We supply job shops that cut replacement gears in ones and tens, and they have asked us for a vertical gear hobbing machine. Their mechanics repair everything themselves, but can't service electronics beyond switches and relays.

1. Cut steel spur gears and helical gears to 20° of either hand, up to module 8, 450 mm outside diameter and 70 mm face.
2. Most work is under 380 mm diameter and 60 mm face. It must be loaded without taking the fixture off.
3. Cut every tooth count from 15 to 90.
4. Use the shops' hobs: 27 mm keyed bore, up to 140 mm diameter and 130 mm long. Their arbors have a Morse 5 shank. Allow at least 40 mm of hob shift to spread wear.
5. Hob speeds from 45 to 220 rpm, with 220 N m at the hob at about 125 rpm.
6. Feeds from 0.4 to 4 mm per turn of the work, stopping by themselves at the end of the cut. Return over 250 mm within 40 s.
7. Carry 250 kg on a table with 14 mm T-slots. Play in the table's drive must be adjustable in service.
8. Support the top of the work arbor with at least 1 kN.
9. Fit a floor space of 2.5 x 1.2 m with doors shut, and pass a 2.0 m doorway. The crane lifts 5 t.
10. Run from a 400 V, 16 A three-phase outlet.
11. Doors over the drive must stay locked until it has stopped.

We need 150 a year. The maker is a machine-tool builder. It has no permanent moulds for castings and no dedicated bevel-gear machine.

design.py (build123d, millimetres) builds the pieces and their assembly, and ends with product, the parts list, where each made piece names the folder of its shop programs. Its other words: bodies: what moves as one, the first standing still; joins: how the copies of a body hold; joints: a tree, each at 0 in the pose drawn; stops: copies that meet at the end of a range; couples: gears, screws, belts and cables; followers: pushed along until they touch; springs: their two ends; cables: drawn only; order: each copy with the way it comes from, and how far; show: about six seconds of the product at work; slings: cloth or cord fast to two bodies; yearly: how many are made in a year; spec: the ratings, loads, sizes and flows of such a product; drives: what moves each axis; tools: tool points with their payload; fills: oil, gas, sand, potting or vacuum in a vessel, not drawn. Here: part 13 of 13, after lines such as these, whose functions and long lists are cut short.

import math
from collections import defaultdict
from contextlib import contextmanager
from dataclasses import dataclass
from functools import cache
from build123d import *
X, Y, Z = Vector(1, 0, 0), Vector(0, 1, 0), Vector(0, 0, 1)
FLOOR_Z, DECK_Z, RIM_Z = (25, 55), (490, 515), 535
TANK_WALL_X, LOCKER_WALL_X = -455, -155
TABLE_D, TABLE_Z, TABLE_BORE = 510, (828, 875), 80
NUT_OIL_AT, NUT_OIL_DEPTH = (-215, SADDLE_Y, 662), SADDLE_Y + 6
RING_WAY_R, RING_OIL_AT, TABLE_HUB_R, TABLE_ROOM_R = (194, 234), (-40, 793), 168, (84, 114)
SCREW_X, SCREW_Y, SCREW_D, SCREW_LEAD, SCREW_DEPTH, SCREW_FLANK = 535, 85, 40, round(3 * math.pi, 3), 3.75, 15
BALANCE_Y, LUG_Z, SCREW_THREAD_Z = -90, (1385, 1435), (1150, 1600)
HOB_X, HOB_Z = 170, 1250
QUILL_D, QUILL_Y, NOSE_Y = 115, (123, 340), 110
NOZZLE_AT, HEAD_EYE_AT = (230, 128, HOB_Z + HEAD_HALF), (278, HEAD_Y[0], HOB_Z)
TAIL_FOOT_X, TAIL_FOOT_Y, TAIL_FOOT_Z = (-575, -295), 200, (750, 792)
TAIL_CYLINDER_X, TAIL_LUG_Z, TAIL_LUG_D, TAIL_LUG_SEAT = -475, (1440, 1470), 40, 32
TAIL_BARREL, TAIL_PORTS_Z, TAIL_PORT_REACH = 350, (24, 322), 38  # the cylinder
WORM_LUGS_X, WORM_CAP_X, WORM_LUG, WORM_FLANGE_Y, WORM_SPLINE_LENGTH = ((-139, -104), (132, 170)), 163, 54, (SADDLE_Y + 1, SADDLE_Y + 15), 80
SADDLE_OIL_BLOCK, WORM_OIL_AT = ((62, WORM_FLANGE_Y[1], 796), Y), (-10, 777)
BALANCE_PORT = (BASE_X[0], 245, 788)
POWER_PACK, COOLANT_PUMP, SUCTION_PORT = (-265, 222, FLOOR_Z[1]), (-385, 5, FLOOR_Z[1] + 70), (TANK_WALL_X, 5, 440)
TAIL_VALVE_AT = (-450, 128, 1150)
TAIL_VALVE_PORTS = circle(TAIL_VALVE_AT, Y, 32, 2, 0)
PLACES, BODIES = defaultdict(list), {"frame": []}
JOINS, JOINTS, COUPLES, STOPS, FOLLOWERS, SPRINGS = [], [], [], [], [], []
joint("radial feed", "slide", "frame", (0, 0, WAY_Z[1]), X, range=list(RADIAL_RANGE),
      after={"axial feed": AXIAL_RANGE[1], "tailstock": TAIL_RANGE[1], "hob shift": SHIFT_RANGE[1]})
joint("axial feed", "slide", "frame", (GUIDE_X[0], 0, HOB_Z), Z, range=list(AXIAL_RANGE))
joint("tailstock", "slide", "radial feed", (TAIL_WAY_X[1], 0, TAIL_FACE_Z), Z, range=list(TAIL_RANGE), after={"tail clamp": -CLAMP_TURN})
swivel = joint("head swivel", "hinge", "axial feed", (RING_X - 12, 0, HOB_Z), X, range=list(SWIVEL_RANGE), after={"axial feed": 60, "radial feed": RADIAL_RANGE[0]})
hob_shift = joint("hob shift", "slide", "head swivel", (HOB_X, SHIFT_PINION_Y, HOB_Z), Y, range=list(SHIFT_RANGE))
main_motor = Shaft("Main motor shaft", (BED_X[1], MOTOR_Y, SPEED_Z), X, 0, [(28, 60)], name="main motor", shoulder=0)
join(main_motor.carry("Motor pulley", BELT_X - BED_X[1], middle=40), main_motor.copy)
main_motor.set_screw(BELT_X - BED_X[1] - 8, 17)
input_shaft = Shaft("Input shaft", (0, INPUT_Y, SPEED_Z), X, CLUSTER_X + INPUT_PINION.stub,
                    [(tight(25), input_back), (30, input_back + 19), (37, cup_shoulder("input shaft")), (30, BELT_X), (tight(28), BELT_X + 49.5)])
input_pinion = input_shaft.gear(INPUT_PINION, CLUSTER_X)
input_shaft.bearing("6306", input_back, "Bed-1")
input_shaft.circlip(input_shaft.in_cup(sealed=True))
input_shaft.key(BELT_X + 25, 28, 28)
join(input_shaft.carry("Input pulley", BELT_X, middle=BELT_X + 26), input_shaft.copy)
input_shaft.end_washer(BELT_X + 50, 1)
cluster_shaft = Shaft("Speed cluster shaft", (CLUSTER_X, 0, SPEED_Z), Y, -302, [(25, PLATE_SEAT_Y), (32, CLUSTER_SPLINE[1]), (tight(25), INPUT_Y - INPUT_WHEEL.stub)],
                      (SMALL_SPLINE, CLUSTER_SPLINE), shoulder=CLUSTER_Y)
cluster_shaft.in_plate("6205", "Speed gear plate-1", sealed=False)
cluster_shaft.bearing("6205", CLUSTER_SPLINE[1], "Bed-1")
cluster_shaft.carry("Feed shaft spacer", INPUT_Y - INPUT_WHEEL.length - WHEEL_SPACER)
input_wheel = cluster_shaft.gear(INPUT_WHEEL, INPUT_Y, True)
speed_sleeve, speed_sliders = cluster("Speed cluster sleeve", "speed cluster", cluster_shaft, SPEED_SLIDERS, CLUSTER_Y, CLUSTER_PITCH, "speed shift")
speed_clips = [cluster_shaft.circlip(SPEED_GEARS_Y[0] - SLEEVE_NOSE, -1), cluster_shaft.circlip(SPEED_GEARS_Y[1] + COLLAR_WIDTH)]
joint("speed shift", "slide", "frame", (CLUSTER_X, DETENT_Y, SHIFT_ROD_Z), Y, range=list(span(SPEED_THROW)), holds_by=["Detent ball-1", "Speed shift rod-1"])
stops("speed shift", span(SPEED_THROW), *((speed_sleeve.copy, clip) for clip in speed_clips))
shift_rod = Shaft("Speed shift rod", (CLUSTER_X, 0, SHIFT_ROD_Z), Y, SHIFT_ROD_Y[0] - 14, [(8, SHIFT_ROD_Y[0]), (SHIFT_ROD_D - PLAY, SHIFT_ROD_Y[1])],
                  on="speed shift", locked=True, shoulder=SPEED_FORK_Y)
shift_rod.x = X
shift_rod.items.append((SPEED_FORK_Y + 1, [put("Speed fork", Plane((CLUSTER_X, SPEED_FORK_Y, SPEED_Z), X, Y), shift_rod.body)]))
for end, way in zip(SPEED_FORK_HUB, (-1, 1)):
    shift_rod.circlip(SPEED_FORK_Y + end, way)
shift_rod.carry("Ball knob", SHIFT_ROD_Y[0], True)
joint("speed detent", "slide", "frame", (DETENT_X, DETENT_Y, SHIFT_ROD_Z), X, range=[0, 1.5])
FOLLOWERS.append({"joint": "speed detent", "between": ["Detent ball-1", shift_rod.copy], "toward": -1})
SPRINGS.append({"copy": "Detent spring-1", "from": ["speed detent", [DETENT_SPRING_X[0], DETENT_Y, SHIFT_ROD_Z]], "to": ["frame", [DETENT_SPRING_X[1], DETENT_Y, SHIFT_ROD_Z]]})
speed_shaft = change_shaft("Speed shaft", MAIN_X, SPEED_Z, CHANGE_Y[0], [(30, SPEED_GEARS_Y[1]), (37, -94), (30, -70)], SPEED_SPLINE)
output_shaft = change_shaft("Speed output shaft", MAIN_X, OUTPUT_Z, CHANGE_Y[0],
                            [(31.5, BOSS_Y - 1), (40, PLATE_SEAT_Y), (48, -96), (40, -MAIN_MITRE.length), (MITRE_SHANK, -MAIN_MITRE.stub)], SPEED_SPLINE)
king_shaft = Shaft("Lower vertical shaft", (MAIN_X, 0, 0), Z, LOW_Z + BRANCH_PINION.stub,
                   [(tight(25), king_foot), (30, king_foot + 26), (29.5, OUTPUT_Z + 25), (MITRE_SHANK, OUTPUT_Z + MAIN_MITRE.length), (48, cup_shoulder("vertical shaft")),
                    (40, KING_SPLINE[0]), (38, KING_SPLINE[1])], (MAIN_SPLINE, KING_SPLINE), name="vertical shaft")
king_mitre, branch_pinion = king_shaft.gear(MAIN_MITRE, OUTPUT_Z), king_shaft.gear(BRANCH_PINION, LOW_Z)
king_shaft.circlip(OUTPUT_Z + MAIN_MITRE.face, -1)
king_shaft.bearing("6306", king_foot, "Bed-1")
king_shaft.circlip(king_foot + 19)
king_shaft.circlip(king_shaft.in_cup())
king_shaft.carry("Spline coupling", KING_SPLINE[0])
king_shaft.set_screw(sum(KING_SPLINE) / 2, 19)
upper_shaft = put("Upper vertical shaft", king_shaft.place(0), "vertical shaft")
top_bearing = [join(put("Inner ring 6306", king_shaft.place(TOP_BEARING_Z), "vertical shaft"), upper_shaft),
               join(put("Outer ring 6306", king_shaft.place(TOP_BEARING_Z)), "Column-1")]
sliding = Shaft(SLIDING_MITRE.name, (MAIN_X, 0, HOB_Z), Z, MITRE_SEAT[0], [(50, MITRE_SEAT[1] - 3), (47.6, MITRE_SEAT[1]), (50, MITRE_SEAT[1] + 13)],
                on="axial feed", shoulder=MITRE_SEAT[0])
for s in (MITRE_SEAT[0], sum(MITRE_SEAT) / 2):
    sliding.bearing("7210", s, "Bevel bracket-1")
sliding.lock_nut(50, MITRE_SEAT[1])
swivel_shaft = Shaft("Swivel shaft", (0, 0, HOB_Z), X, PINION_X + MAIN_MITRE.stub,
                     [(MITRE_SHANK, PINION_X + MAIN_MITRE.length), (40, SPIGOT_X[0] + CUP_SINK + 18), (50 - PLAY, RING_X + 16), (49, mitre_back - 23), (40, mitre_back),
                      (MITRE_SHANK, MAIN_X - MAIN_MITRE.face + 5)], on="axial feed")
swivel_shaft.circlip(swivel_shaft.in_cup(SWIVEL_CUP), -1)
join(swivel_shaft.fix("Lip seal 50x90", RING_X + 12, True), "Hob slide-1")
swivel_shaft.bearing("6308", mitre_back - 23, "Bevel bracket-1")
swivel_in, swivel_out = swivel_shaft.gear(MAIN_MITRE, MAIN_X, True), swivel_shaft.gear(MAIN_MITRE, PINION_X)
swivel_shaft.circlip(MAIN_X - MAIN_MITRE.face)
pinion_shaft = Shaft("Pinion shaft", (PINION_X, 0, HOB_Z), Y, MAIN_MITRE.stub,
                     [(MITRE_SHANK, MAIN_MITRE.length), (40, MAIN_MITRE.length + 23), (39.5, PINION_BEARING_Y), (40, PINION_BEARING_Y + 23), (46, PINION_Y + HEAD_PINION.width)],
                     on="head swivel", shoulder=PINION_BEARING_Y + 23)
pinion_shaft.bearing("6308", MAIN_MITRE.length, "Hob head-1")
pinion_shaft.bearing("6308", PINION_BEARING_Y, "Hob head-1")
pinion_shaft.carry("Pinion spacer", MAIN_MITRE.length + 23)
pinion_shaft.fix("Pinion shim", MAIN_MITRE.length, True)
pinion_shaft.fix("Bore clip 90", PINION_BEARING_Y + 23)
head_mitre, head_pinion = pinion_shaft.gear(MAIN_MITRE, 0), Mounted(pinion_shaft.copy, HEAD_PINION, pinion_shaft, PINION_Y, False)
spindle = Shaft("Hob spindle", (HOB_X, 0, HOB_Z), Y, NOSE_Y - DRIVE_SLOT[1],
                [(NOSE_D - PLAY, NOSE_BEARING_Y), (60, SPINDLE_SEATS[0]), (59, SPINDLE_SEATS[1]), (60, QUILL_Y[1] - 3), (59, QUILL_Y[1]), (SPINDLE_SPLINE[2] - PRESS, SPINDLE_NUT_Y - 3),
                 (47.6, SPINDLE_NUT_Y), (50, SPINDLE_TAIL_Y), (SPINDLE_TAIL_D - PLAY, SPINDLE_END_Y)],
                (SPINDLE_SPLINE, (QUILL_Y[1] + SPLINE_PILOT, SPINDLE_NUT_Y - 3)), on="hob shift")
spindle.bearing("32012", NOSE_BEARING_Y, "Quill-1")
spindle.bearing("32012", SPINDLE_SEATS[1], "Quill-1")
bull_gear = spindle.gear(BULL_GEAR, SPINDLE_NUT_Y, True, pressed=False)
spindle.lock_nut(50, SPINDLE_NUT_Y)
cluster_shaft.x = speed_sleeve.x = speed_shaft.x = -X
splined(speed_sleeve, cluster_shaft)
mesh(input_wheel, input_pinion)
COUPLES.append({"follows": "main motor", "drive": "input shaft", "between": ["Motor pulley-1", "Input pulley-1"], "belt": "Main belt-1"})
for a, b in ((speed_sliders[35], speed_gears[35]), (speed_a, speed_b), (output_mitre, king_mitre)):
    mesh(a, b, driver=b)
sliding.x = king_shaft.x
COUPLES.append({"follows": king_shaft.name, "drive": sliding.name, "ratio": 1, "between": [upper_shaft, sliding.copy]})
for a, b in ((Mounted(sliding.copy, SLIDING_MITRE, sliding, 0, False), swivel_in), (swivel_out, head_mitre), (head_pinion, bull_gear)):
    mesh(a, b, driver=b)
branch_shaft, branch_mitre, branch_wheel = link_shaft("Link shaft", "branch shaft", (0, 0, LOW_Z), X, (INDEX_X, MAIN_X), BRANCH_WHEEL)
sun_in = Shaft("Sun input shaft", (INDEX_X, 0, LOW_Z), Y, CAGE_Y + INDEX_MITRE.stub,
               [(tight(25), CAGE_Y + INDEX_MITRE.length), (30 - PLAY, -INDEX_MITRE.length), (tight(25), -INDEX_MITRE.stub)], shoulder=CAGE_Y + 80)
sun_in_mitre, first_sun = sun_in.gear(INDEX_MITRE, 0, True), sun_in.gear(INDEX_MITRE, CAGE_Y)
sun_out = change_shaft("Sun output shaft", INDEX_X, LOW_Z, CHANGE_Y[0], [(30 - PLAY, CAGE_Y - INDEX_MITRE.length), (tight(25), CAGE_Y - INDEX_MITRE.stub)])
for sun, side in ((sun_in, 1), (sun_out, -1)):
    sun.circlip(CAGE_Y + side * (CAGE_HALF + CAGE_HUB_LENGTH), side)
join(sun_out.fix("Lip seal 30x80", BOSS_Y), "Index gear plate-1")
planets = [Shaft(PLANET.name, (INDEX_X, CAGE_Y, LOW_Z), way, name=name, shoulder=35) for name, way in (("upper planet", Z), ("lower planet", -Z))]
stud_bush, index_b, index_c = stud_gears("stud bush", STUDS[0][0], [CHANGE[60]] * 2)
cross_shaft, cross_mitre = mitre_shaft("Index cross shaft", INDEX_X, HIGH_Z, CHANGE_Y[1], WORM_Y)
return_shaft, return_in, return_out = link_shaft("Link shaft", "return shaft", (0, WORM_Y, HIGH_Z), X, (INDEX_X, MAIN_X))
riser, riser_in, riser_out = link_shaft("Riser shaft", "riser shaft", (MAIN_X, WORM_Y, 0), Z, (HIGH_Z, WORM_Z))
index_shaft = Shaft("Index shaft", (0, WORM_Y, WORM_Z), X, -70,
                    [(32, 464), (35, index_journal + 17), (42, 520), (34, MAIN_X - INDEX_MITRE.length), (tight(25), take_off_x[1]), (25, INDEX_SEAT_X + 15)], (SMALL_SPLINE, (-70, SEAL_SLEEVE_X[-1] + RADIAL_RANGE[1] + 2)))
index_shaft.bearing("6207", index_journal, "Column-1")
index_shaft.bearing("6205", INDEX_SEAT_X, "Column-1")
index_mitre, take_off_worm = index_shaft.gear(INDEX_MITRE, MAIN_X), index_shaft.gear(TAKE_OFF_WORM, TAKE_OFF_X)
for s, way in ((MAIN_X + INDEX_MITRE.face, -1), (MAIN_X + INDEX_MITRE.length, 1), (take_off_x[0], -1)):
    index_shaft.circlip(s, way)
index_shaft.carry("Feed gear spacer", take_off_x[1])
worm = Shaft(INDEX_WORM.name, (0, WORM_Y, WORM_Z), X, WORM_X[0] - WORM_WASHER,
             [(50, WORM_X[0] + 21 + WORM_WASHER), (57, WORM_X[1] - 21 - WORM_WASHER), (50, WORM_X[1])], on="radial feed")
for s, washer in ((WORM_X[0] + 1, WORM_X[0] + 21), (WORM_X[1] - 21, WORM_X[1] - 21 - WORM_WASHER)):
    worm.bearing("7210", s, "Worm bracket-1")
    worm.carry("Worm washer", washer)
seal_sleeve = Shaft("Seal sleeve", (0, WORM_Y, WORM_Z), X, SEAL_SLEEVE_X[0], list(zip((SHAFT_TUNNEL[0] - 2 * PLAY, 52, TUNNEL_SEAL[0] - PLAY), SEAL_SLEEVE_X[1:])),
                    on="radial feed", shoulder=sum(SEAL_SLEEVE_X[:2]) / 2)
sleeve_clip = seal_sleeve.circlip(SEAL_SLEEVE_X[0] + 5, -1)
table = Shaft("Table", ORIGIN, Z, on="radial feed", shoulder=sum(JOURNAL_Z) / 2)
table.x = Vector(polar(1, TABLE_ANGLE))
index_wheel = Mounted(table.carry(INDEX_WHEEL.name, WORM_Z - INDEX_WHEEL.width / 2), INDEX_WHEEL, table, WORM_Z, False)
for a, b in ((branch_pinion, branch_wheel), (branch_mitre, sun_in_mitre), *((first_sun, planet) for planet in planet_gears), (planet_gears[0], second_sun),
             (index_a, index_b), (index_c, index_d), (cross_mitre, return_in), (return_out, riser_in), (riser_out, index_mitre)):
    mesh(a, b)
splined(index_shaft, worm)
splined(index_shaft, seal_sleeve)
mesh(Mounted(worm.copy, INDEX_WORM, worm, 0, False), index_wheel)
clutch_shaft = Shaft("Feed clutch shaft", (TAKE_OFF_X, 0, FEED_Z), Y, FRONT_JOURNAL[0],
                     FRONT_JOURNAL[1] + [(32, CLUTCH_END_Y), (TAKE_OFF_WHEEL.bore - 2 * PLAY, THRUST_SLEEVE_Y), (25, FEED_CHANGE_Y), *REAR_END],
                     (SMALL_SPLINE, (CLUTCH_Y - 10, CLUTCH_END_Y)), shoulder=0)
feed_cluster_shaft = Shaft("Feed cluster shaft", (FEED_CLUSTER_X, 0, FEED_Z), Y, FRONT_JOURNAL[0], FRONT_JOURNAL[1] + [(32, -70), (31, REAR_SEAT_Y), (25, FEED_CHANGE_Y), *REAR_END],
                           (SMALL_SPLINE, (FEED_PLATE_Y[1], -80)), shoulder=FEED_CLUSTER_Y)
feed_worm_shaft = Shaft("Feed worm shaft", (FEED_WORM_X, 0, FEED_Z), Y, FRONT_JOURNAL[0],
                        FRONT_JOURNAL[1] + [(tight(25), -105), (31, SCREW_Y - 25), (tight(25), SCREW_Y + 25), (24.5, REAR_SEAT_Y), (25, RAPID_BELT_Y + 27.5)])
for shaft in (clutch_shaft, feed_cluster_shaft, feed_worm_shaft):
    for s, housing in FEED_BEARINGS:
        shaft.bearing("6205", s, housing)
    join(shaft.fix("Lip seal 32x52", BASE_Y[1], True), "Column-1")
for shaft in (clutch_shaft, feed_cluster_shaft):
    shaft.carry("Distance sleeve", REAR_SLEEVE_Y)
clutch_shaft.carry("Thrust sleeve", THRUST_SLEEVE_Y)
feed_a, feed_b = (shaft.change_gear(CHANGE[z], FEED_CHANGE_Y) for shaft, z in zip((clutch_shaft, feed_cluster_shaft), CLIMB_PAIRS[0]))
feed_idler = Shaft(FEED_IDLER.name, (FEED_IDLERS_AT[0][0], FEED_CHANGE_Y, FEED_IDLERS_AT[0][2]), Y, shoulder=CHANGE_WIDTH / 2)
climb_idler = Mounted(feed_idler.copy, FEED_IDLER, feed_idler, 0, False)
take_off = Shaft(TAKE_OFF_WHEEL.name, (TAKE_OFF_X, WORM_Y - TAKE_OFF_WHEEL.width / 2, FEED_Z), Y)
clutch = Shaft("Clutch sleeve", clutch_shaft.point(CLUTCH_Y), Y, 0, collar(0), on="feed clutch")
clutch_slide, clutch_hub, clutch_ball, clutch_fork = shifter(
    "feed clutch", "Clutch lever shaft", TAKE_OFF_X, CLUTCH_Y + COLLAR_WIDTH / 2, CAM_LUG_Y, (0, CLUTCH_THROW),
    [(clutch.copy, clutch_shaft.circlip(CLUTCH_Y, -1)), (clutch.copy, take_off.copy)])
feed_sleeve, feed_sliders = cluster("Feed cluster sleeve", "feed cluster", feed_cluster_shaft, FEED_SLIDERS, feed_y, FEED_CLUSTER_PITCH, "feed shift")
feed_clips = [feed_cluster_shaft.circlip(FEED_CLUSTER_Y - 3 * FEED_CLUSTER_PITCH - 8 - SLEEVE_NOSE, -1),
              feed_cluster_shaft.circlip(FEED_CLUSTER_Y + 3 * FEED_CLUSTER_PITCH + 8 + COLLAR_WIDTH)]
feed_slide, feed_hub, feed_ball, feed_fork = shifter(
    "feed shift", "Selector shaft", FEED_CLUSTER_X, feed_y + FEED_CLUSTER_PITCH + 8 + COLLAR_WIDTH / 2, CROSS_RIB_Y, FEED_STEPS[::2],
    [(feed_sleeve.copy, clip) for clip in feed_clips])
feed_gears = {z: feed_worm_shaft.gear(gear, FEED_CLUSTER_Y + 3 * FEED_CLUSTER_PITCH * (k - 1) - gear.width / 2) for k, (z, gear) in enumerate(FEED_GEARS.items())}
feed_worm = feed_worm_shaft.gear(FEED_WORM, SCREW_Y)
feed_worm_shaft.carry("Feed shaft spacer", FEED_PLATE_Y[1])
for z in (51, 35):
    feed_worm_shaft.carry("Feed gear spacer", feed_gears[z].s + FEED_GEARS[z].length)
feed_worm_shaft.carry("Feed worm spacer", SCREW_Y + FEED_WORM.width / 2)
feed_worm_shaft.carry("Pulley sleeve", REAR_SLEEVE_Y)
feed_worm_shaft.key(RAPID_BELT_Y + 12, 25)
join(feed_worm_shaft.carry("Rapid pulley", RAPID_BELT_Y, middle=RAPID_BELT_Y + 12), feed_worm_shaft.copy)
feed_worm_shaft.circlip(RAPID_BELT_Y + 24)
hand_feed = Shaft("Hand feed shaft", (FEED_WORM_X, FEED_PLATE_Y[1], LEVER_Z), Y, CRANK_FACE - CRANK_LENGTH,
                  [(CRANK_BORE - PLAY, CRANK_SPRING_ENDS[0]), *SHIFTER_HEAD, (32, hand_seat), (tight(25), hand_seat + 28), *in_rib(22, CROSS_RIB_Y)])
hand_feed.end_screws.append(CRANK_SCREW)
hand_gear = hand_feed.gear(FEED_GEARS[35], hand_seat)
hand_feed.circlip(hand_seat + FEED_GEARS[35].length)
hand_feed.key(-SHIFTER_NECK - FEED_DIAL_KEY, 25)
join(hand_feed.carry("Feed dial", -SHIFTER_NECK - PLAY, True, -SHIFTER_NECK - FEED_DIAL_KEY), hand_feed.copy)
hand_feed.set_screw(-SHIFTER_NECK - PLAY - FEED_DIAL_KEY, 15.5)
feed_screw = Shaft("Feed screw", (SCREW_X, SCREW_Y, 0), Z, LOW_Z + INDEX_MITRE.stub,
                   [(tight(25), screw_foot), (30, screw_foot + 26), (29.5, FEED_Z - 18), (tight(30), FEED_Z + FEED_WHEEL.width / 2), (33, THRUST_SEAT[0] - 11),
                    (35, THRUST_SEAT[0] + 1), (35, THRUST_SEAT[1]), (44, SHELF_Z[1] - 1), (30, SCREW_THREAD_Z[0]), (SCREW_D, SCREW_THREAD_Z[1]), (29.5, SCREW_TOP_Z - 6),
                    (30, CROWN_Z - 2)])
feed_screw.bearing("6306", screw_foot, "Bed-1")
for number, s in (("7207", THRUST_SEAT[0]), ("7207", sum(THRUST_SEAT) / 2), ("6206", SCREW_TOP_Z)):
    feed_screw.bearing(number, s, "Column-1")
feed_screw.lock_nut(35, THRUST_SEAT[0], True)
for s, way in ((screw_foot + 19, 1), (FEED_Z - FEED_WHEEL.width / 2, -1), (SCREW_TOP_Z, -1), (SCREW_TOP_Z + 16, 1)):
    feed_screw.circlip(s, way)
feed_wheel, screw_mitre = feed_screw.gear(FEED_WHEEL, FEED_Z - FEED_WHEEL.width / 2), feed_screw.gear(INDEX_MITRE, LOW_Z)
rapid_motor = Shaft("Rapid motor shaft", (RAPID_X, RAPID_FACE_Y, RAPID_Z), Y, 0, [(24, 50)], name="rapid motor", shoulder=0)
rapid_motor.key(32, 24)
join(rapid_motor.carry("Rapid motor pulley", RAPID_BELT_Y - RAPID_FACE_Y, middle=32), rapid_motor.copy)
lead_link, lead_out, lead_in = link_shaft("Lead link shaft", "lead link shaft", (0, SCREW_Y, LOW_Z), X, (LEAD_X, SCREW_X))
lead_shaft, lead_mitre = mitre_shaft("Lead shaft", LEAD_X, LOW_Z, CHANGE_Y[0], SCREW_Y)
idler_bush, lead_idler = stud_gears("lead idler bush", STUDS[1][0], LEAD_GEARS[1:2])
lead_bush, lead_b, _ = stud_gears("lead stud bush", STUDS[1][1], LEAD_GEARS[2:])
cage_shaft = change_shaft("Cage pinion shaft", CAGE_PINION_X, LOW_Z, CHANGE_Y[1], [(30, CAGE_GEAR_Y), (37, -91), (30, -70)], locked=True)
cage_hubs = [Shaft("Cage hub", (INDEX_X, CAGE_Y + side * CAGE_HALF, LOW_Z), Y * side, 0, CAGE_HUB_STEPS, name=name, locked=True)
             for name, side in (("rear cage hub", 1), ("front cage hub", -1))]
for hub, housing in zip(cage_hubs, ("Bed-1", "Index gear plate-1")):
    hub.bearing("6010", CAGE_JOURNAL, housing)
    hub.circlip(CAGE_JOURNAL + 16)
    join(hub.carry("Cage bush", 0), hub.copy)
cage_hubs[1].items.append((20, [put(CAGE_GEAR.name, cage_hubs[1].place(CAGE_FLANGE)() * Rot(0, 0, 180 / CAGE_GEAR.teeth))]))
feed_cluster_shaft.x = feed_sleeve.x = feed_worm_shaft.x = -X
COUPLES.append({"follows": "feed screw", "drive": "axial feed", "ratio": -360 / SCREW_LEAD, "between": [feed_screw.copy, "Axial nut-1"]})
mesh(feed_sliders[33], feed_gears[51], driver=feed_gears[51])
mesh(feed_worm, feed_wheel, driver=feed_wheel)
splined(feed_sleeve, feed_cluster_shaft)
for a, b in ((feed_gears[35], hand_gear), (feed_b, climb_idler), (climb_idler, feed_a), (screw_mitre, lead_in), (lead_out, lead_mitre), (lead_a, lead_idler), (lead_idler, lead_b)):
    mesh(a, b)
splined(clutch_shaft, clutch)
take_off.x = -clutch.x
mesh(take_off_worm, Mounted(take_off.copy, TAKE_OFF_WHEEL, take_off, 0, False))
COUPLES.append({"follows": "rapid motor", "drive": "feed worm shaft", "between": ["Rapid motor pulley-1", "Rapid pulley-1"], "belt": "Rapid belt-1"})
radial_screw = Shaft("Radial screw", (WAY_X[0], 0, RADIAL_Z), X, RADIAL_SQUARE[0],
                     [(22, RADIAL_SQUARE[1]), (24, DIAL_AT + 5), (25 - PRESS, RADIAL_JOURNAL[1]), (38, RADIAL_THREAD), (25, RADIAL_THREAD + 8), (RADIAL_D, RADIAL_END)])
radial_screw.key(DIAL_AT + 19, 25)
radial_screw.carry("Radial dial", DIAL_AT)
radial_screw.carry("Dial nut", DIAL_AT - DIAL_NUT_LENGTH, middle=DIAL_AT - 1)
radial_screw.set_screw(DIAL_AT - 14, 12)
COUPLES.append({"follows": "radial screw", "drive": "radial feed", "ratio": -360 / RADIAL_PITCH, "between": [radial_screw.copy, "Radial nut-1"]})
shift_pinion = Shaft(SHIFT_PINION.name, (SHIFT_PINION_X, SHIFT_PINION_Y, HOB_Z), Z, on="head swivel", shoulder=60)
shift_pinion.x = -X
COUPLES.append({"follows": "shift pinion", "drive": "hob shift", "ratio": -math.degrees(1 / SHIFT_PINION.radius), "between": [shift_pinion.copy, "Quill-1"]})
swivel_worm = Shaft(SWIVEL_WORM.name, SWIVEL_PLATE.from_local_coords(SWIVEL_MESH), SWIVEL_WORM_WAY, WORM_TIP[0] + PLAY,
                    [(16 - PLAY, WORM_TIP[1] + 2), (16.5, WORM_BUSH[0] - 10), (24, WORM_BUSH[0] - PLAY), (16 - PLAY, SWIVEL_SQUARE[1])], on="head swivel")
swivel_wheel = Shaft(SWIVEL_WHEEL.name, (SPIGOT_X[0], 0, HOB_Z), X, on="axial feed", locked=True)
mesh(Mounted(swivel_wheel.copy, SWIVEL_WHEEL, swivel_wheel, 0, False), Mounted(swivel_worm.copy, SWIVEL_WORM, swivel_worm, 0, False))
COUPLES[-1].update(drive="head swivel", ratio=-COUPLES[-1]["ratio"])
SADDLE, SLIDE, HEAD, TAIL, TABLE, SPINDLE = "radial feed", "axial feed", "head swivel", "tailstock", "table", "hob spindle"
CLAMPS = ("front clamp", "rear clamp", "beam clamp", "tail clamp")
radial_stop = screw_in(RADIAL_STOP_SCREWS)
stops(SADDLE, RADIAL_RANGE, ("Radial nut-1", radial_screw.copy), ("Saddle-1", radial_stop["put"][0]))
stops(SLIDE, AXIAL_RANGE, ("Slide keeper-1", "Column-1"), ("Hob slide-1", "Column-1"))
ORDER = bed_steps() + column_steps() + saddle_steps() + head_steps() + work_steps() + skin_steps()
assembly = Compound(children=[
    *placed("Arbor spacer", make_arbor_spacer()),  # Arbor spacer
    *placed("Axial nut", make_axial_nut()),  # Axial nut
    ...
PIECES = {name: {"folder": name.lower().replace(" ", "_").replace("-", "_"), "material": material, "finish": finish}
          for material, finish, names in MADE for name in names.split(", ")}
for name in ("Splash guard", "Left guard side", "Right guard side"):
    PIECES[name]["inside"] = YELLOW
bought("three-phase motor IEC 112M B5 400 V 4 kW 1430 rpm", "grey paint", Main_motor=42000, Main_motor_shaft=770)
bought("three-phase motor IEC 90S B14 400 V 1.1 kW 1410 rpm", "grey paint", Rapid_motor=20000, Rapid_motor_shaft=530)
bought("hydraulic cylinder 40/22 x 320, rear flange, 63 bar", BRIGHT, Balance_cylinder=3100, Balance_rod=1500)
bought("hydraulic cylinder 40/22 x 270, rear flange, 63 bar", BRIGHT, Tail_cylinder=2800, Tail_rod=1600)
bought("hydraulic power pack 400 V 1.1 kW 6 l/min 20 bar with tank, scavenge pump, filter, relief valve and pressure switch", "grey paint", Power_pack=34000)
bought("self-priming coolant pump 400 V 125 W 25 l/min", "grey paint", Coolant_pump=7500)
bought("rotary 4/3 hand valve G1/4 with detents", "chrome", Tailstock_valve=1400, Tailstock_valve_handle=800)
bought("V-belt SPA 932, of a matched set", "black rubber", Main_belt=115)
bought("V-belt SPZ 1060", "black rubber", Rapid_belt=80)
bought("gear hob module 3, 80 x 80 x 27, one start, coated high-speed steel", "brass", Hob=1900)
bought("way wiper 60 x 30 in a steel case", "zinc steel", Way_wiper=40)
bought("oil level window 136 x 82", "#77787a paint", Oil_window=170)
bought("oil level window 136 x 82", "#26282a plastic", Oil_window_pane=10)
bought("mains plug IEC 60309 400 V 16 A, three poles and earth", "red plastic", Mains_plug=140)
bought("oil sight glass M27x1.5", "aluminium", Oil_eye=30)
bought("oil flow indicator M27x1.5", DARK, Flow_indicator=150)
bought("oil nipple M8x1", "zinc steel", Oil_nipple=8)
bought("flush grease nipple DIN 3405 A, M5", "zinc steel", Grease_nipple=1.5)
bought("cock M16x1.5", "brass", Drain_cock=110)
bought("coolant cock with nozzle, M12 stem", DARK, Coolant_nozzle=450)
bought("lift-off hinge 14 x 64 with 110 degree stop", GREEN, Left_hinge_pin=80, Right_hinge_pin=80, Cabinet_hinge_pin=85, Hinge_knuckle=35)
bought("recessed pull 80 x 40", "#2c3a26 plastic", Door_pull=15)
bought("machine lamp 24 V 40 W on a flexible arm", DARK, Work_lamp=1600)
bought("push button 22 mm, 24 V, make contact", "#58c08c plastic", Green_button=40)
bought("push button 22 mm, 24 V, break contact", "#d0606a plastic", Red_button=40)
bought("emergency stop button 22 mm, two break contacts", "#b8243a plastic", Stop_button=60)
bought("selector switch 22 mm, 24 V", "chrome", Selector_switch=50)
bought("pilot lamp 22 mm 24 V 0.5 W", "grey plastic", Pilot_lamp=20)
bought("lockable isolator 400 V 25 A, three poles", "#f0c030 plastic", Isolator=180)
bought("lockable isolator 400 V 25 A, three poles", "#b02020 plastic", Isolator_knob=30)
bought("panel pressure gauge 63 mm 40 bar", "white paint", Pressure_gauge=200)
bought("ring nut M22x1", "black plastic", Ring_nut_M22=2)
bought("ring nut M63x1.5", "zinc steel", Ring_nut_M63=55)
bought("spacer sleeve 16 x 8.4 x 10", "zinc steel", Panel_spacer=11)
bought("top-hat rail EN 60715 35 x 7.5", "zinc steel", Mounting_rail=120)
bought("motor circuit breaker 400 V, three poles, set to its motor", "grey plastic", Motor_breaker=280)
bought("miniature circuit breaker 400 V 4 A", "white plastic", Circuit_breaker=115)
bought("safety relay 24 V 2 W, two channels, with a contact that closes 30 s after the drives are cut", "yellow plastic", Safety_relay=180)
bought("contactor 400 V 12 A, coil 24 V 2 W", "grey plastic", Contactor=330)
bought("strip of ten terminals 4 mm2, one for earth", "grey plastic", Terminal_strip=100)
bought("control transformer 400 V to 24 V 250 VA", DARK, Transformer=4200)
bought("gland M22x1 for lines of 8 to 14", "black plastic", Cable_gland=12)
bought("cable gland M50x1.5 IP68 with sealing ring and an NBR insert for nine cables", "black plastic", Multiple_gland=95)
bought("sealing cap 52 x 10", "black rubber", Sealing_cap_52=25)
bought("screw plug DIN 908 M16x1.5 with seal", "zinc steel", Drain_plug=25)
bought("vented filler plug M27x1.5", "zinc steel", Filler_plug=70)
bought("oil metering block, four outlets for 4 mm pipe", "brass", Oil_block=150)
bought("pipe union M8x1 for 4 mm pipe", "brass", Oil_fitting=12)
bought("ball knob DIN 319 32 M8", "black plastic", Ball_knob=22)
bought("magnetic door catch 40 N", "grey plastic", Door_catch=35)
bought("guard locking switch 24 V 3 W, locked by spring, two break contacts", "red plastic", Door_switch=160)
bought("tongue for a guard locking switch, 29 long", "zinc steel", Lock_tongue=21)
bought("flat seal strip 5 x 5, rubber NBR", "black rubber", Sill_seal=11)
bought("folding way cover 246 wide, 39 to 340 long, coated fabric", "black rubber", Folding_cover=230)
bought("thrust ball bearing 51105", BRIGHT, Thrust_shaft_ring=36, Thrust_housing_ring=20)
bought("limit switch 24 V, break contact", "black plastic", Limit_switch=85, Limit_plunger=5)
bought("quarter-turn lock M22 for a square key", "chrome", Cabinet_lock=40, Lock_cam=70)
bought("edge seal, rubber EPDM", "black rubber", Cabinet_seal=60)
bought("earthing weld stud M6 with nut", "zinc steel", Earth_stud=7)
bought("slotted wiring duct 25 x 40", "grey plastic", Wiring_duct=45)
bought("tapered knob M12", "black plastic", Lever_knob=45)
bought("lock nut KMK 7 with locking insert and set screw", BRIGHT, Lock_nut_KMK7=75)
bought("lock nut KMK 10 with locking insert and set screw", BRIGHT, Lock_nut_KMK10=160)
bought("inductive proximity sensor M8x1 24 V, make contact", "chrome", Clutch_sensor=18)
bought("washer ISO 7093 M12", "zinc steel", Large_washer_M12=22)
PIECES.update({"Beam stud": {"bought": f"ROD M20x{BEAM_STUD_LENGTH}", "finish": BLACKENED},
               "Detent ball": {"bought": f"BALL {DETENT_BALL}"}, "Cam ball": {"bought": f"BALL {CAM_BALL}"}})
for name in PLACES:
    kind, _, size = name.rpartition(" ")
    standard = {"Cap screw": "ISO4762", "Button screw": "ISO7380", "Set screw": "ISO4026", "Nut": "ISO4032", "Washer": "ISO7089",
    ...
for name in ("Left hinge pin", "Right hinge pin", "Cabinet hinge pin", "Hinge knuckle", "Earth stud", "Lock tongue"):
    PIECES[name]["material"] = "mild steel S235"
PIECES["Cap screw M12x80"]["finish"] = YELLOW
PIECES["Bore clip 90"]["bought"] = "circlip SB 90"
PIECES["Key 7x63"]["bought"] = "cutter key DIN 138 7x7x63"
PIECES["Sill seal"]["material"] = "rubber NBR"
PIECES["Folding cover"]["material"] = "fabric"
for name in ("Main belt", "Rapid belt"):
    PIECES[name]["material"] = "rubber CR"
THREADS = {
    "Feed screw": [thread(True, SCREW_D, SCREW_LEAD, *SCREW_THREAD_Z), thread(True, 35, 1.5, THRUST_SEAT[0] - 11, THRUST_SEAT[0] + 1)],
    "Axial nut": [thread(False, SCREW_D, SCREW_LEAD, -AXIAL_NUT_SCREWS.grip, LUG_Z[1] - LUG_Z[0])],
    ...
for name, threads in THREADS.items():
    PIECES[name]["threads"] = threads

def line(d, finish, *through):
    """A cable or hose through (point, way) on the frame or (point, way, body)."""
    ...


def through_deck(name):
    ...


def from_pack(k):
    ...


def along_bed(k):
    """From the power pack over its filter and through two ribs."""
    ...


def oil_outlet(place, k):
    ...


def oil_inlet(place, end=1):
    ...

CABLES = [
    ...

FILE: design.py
    *(line(4, "copper", (oil_outlet(SADDLE_OIL_BLOCK, k), Y, SADDLE), ((x, WORM_FLANGE_Y[1] + 16, z), -Y, SADDLE)) for k, (x, z) in ((2, RING_OIL_AT), (3, WORM_OIL_AT))),
    line(4, "copper", (oil_outlet(SADDLE_OIL_BLOCK, 1), Y, SADDLE), ((20, 352, 806), -X, SADDLE), ((-170, 318, 790), -X, SADDLE), ((NUT_OIL_AT[0], 322, 700), -Z, SADDLE),
         (Vector(NUT_OIL_AT) + Y * 16, -Y, SADDLE)),
    line(20, "clear", ((TANK_WALL_X - 120, COOLANT_PUMP[1], FLOOR_Z[1] + 30), Z), (SUCTION_PORT, X), (Vector(COOLANT_PUMP) + (28, -22, 78), -Z)),
    line(14, "clear", (Vector(COOLANT_PUMP) + (28, 22, 78), Z), ((-150, 60, 420), X), ((0, 250, 270), X), *through_deck("coolant"), ((235, 500, 950), Z),
         ((270, 450, HOB_Z + 100), -Y, HEAD), (Vector(NOZZLE_AT) + (0, 15, 17), -Y, HEAD)),
    *(line(13, "black rubber", from_pack(k), *through_deck(name), ((x + 90, 400, 850), Z), (Vector(TAIL_VALVE_AT) + (x - TAIL_VALVE_AT[0], 14, -41), Z, SADDLE))
      for k, name, x in ((2, "feed", -435), (3, "return", -465))),
    *(line(8, "copper", (at, -Y, SADDLE), (at - Y * 35, -Y, SADDLE), *bends, ((TAIL_CYLINDER_X - TAIL_PORT_REACH, 0, TAIL_FOOT_Z[0] + z), X, SADDLE))
      for at, z, bends in zip(TAIL_VALVE_PORTS, TAIL_PORTS_Z, ([((-495, 60, 1050), -Z, SADDLE), ((-528, 0, 810), -Z, SADDLE)], [((-535, 35, 1100), -Y, SADDLE)]))),
    line(13, "black rubber", *along_bed(0), *through_deck("balance"), ((410, 345, 720), Z), (BALANCE_PORT, X), (Vector(BALANCE_PORT) + X * 20, X), ((520, 190, 795), -Y),
         ((508, SCREW_Y, 797), -Y), ((SCREW_X, BALANCE_Y + 25, 800), -Y)),
    line(10, "black rubber", *along_bed(1), *through_deck("oil"), ((300, 400, 760), -X), (oil_inlet(SADDLE_OIL_BLOCK, -1), -X, SADDLE)),
]

product = {
    "name": "Vertical gear hobbing machine 500 x module 8",
    "yearly": 150,
    "pieces": PIECES,
    "bodies": BODIES,
    "joins": JOINS,
    "joints": JOINTS,
    "stops": STOPS,
    "couples": COUPLES,
    "followers": FOLLOWERS,
    "springs": SPRINGS,
    "slings": [["Folding cover-1", "frame", SLIDE]],
    "fills": [{"in": "Bed-1", "of": "mineral oil", "litres": 85}, {"in": "Saddle-1", "of": "mineral oil", "litres": 2.5}],  # 60 of cutting oil, 17 and 8 in the gear baths
    "drives": [
        # 26.7 N m x 11.48 x 0.82 at the 125 rpm that the gears are set for; the table follows at 1:48.
        {"joint": SPINDLE, "by": ["Main motor-1", main_motor.copy], "rated": 250, "peak": 550, "speed": 750, "brake": False},
        # 7.45 N m x 25 x 0.65 on a self-locking screw of efficiency 0.35, at 530 mm a minute.
        {"joint": SLIDE, "by": ["Rapid motor-1", rapid_motor.copy], "rated": 28000, "peak": 56000, "speed": 8.8, "brake": False},
        # 20 bar on the ring face of a 40/22 piston.
        {"joint": TAIL, "by": ["Tail cylinder-1", "Tail rod-1"], "rated": 1750, "peak": 2500, "speed": 30, "brake": False},
    ],
    "tools": [{"on": table.copy, "at": [0, 0, TABLE_Z[1]], "payload_kg": 300}, {"on": "Hob arbor-1", "at": [HOB_X, 0, HOB_Z], "payload_kg": 18}],
    "cables": CABLES,
    "order": ORDER,
    "show": [
        {"move": {**dict.fromkeys(CLAMPS, -30), "tailstock valve": 45, TAIL: 70, SADDLE: -100, HEAD: -30, "hob shift": 30}, "seconds": 1.2},
        {"move": {"tailstock valve": -45, TAIL: 0, SADDLE: 61, HEAD: 2.3, "hob shift": 0}, "seconds": 1.2},
        {"move": {**dict.fromkeys(CLAMPS, 0), "tailstock valve": 0}, "seconds": 0.3},
        {"move": {SPINDLE: 2880, SLIDE: -170}, "seconds": 4, "steady": True},
        {"move": {**dict.fromkeys(CLAMPS, -30), SADDLE: 0, SLIDE: 0, HEAD: 0, "left door": -90, "right door": 90, "speed door": 90}, "seconds": 1.5},
    ],
    "spec": {
        "grams": 4300000,
        "size": [None, None, 1800],
        "volts": 400,
        "watts": 6450,
        "mates": [[spindle.copy, "MT5 socket", [HOB_X, NOSE_Y, HOB_Z], [0, -1, 0]], [table.copy, "T-slot 14"]],
        "work": [{"drive": SLIDE, "by": "motor", "out": SLIDE, "travel": 300, "newtons": 8000, "rated": 28000},
                 {"drive": TAIL, "by": "fluid", "out": TAIL, "travel": 250, "newtons": 1000, "rated": 1750}],
        "loads": [{"on": table.copy, "newtons": 12000, "way": [0, 0, -1], "at": [0, 0, TABLE_Z[1]]}, {"joint": SPINDLE, "newton_metres": 250}],
    },
}
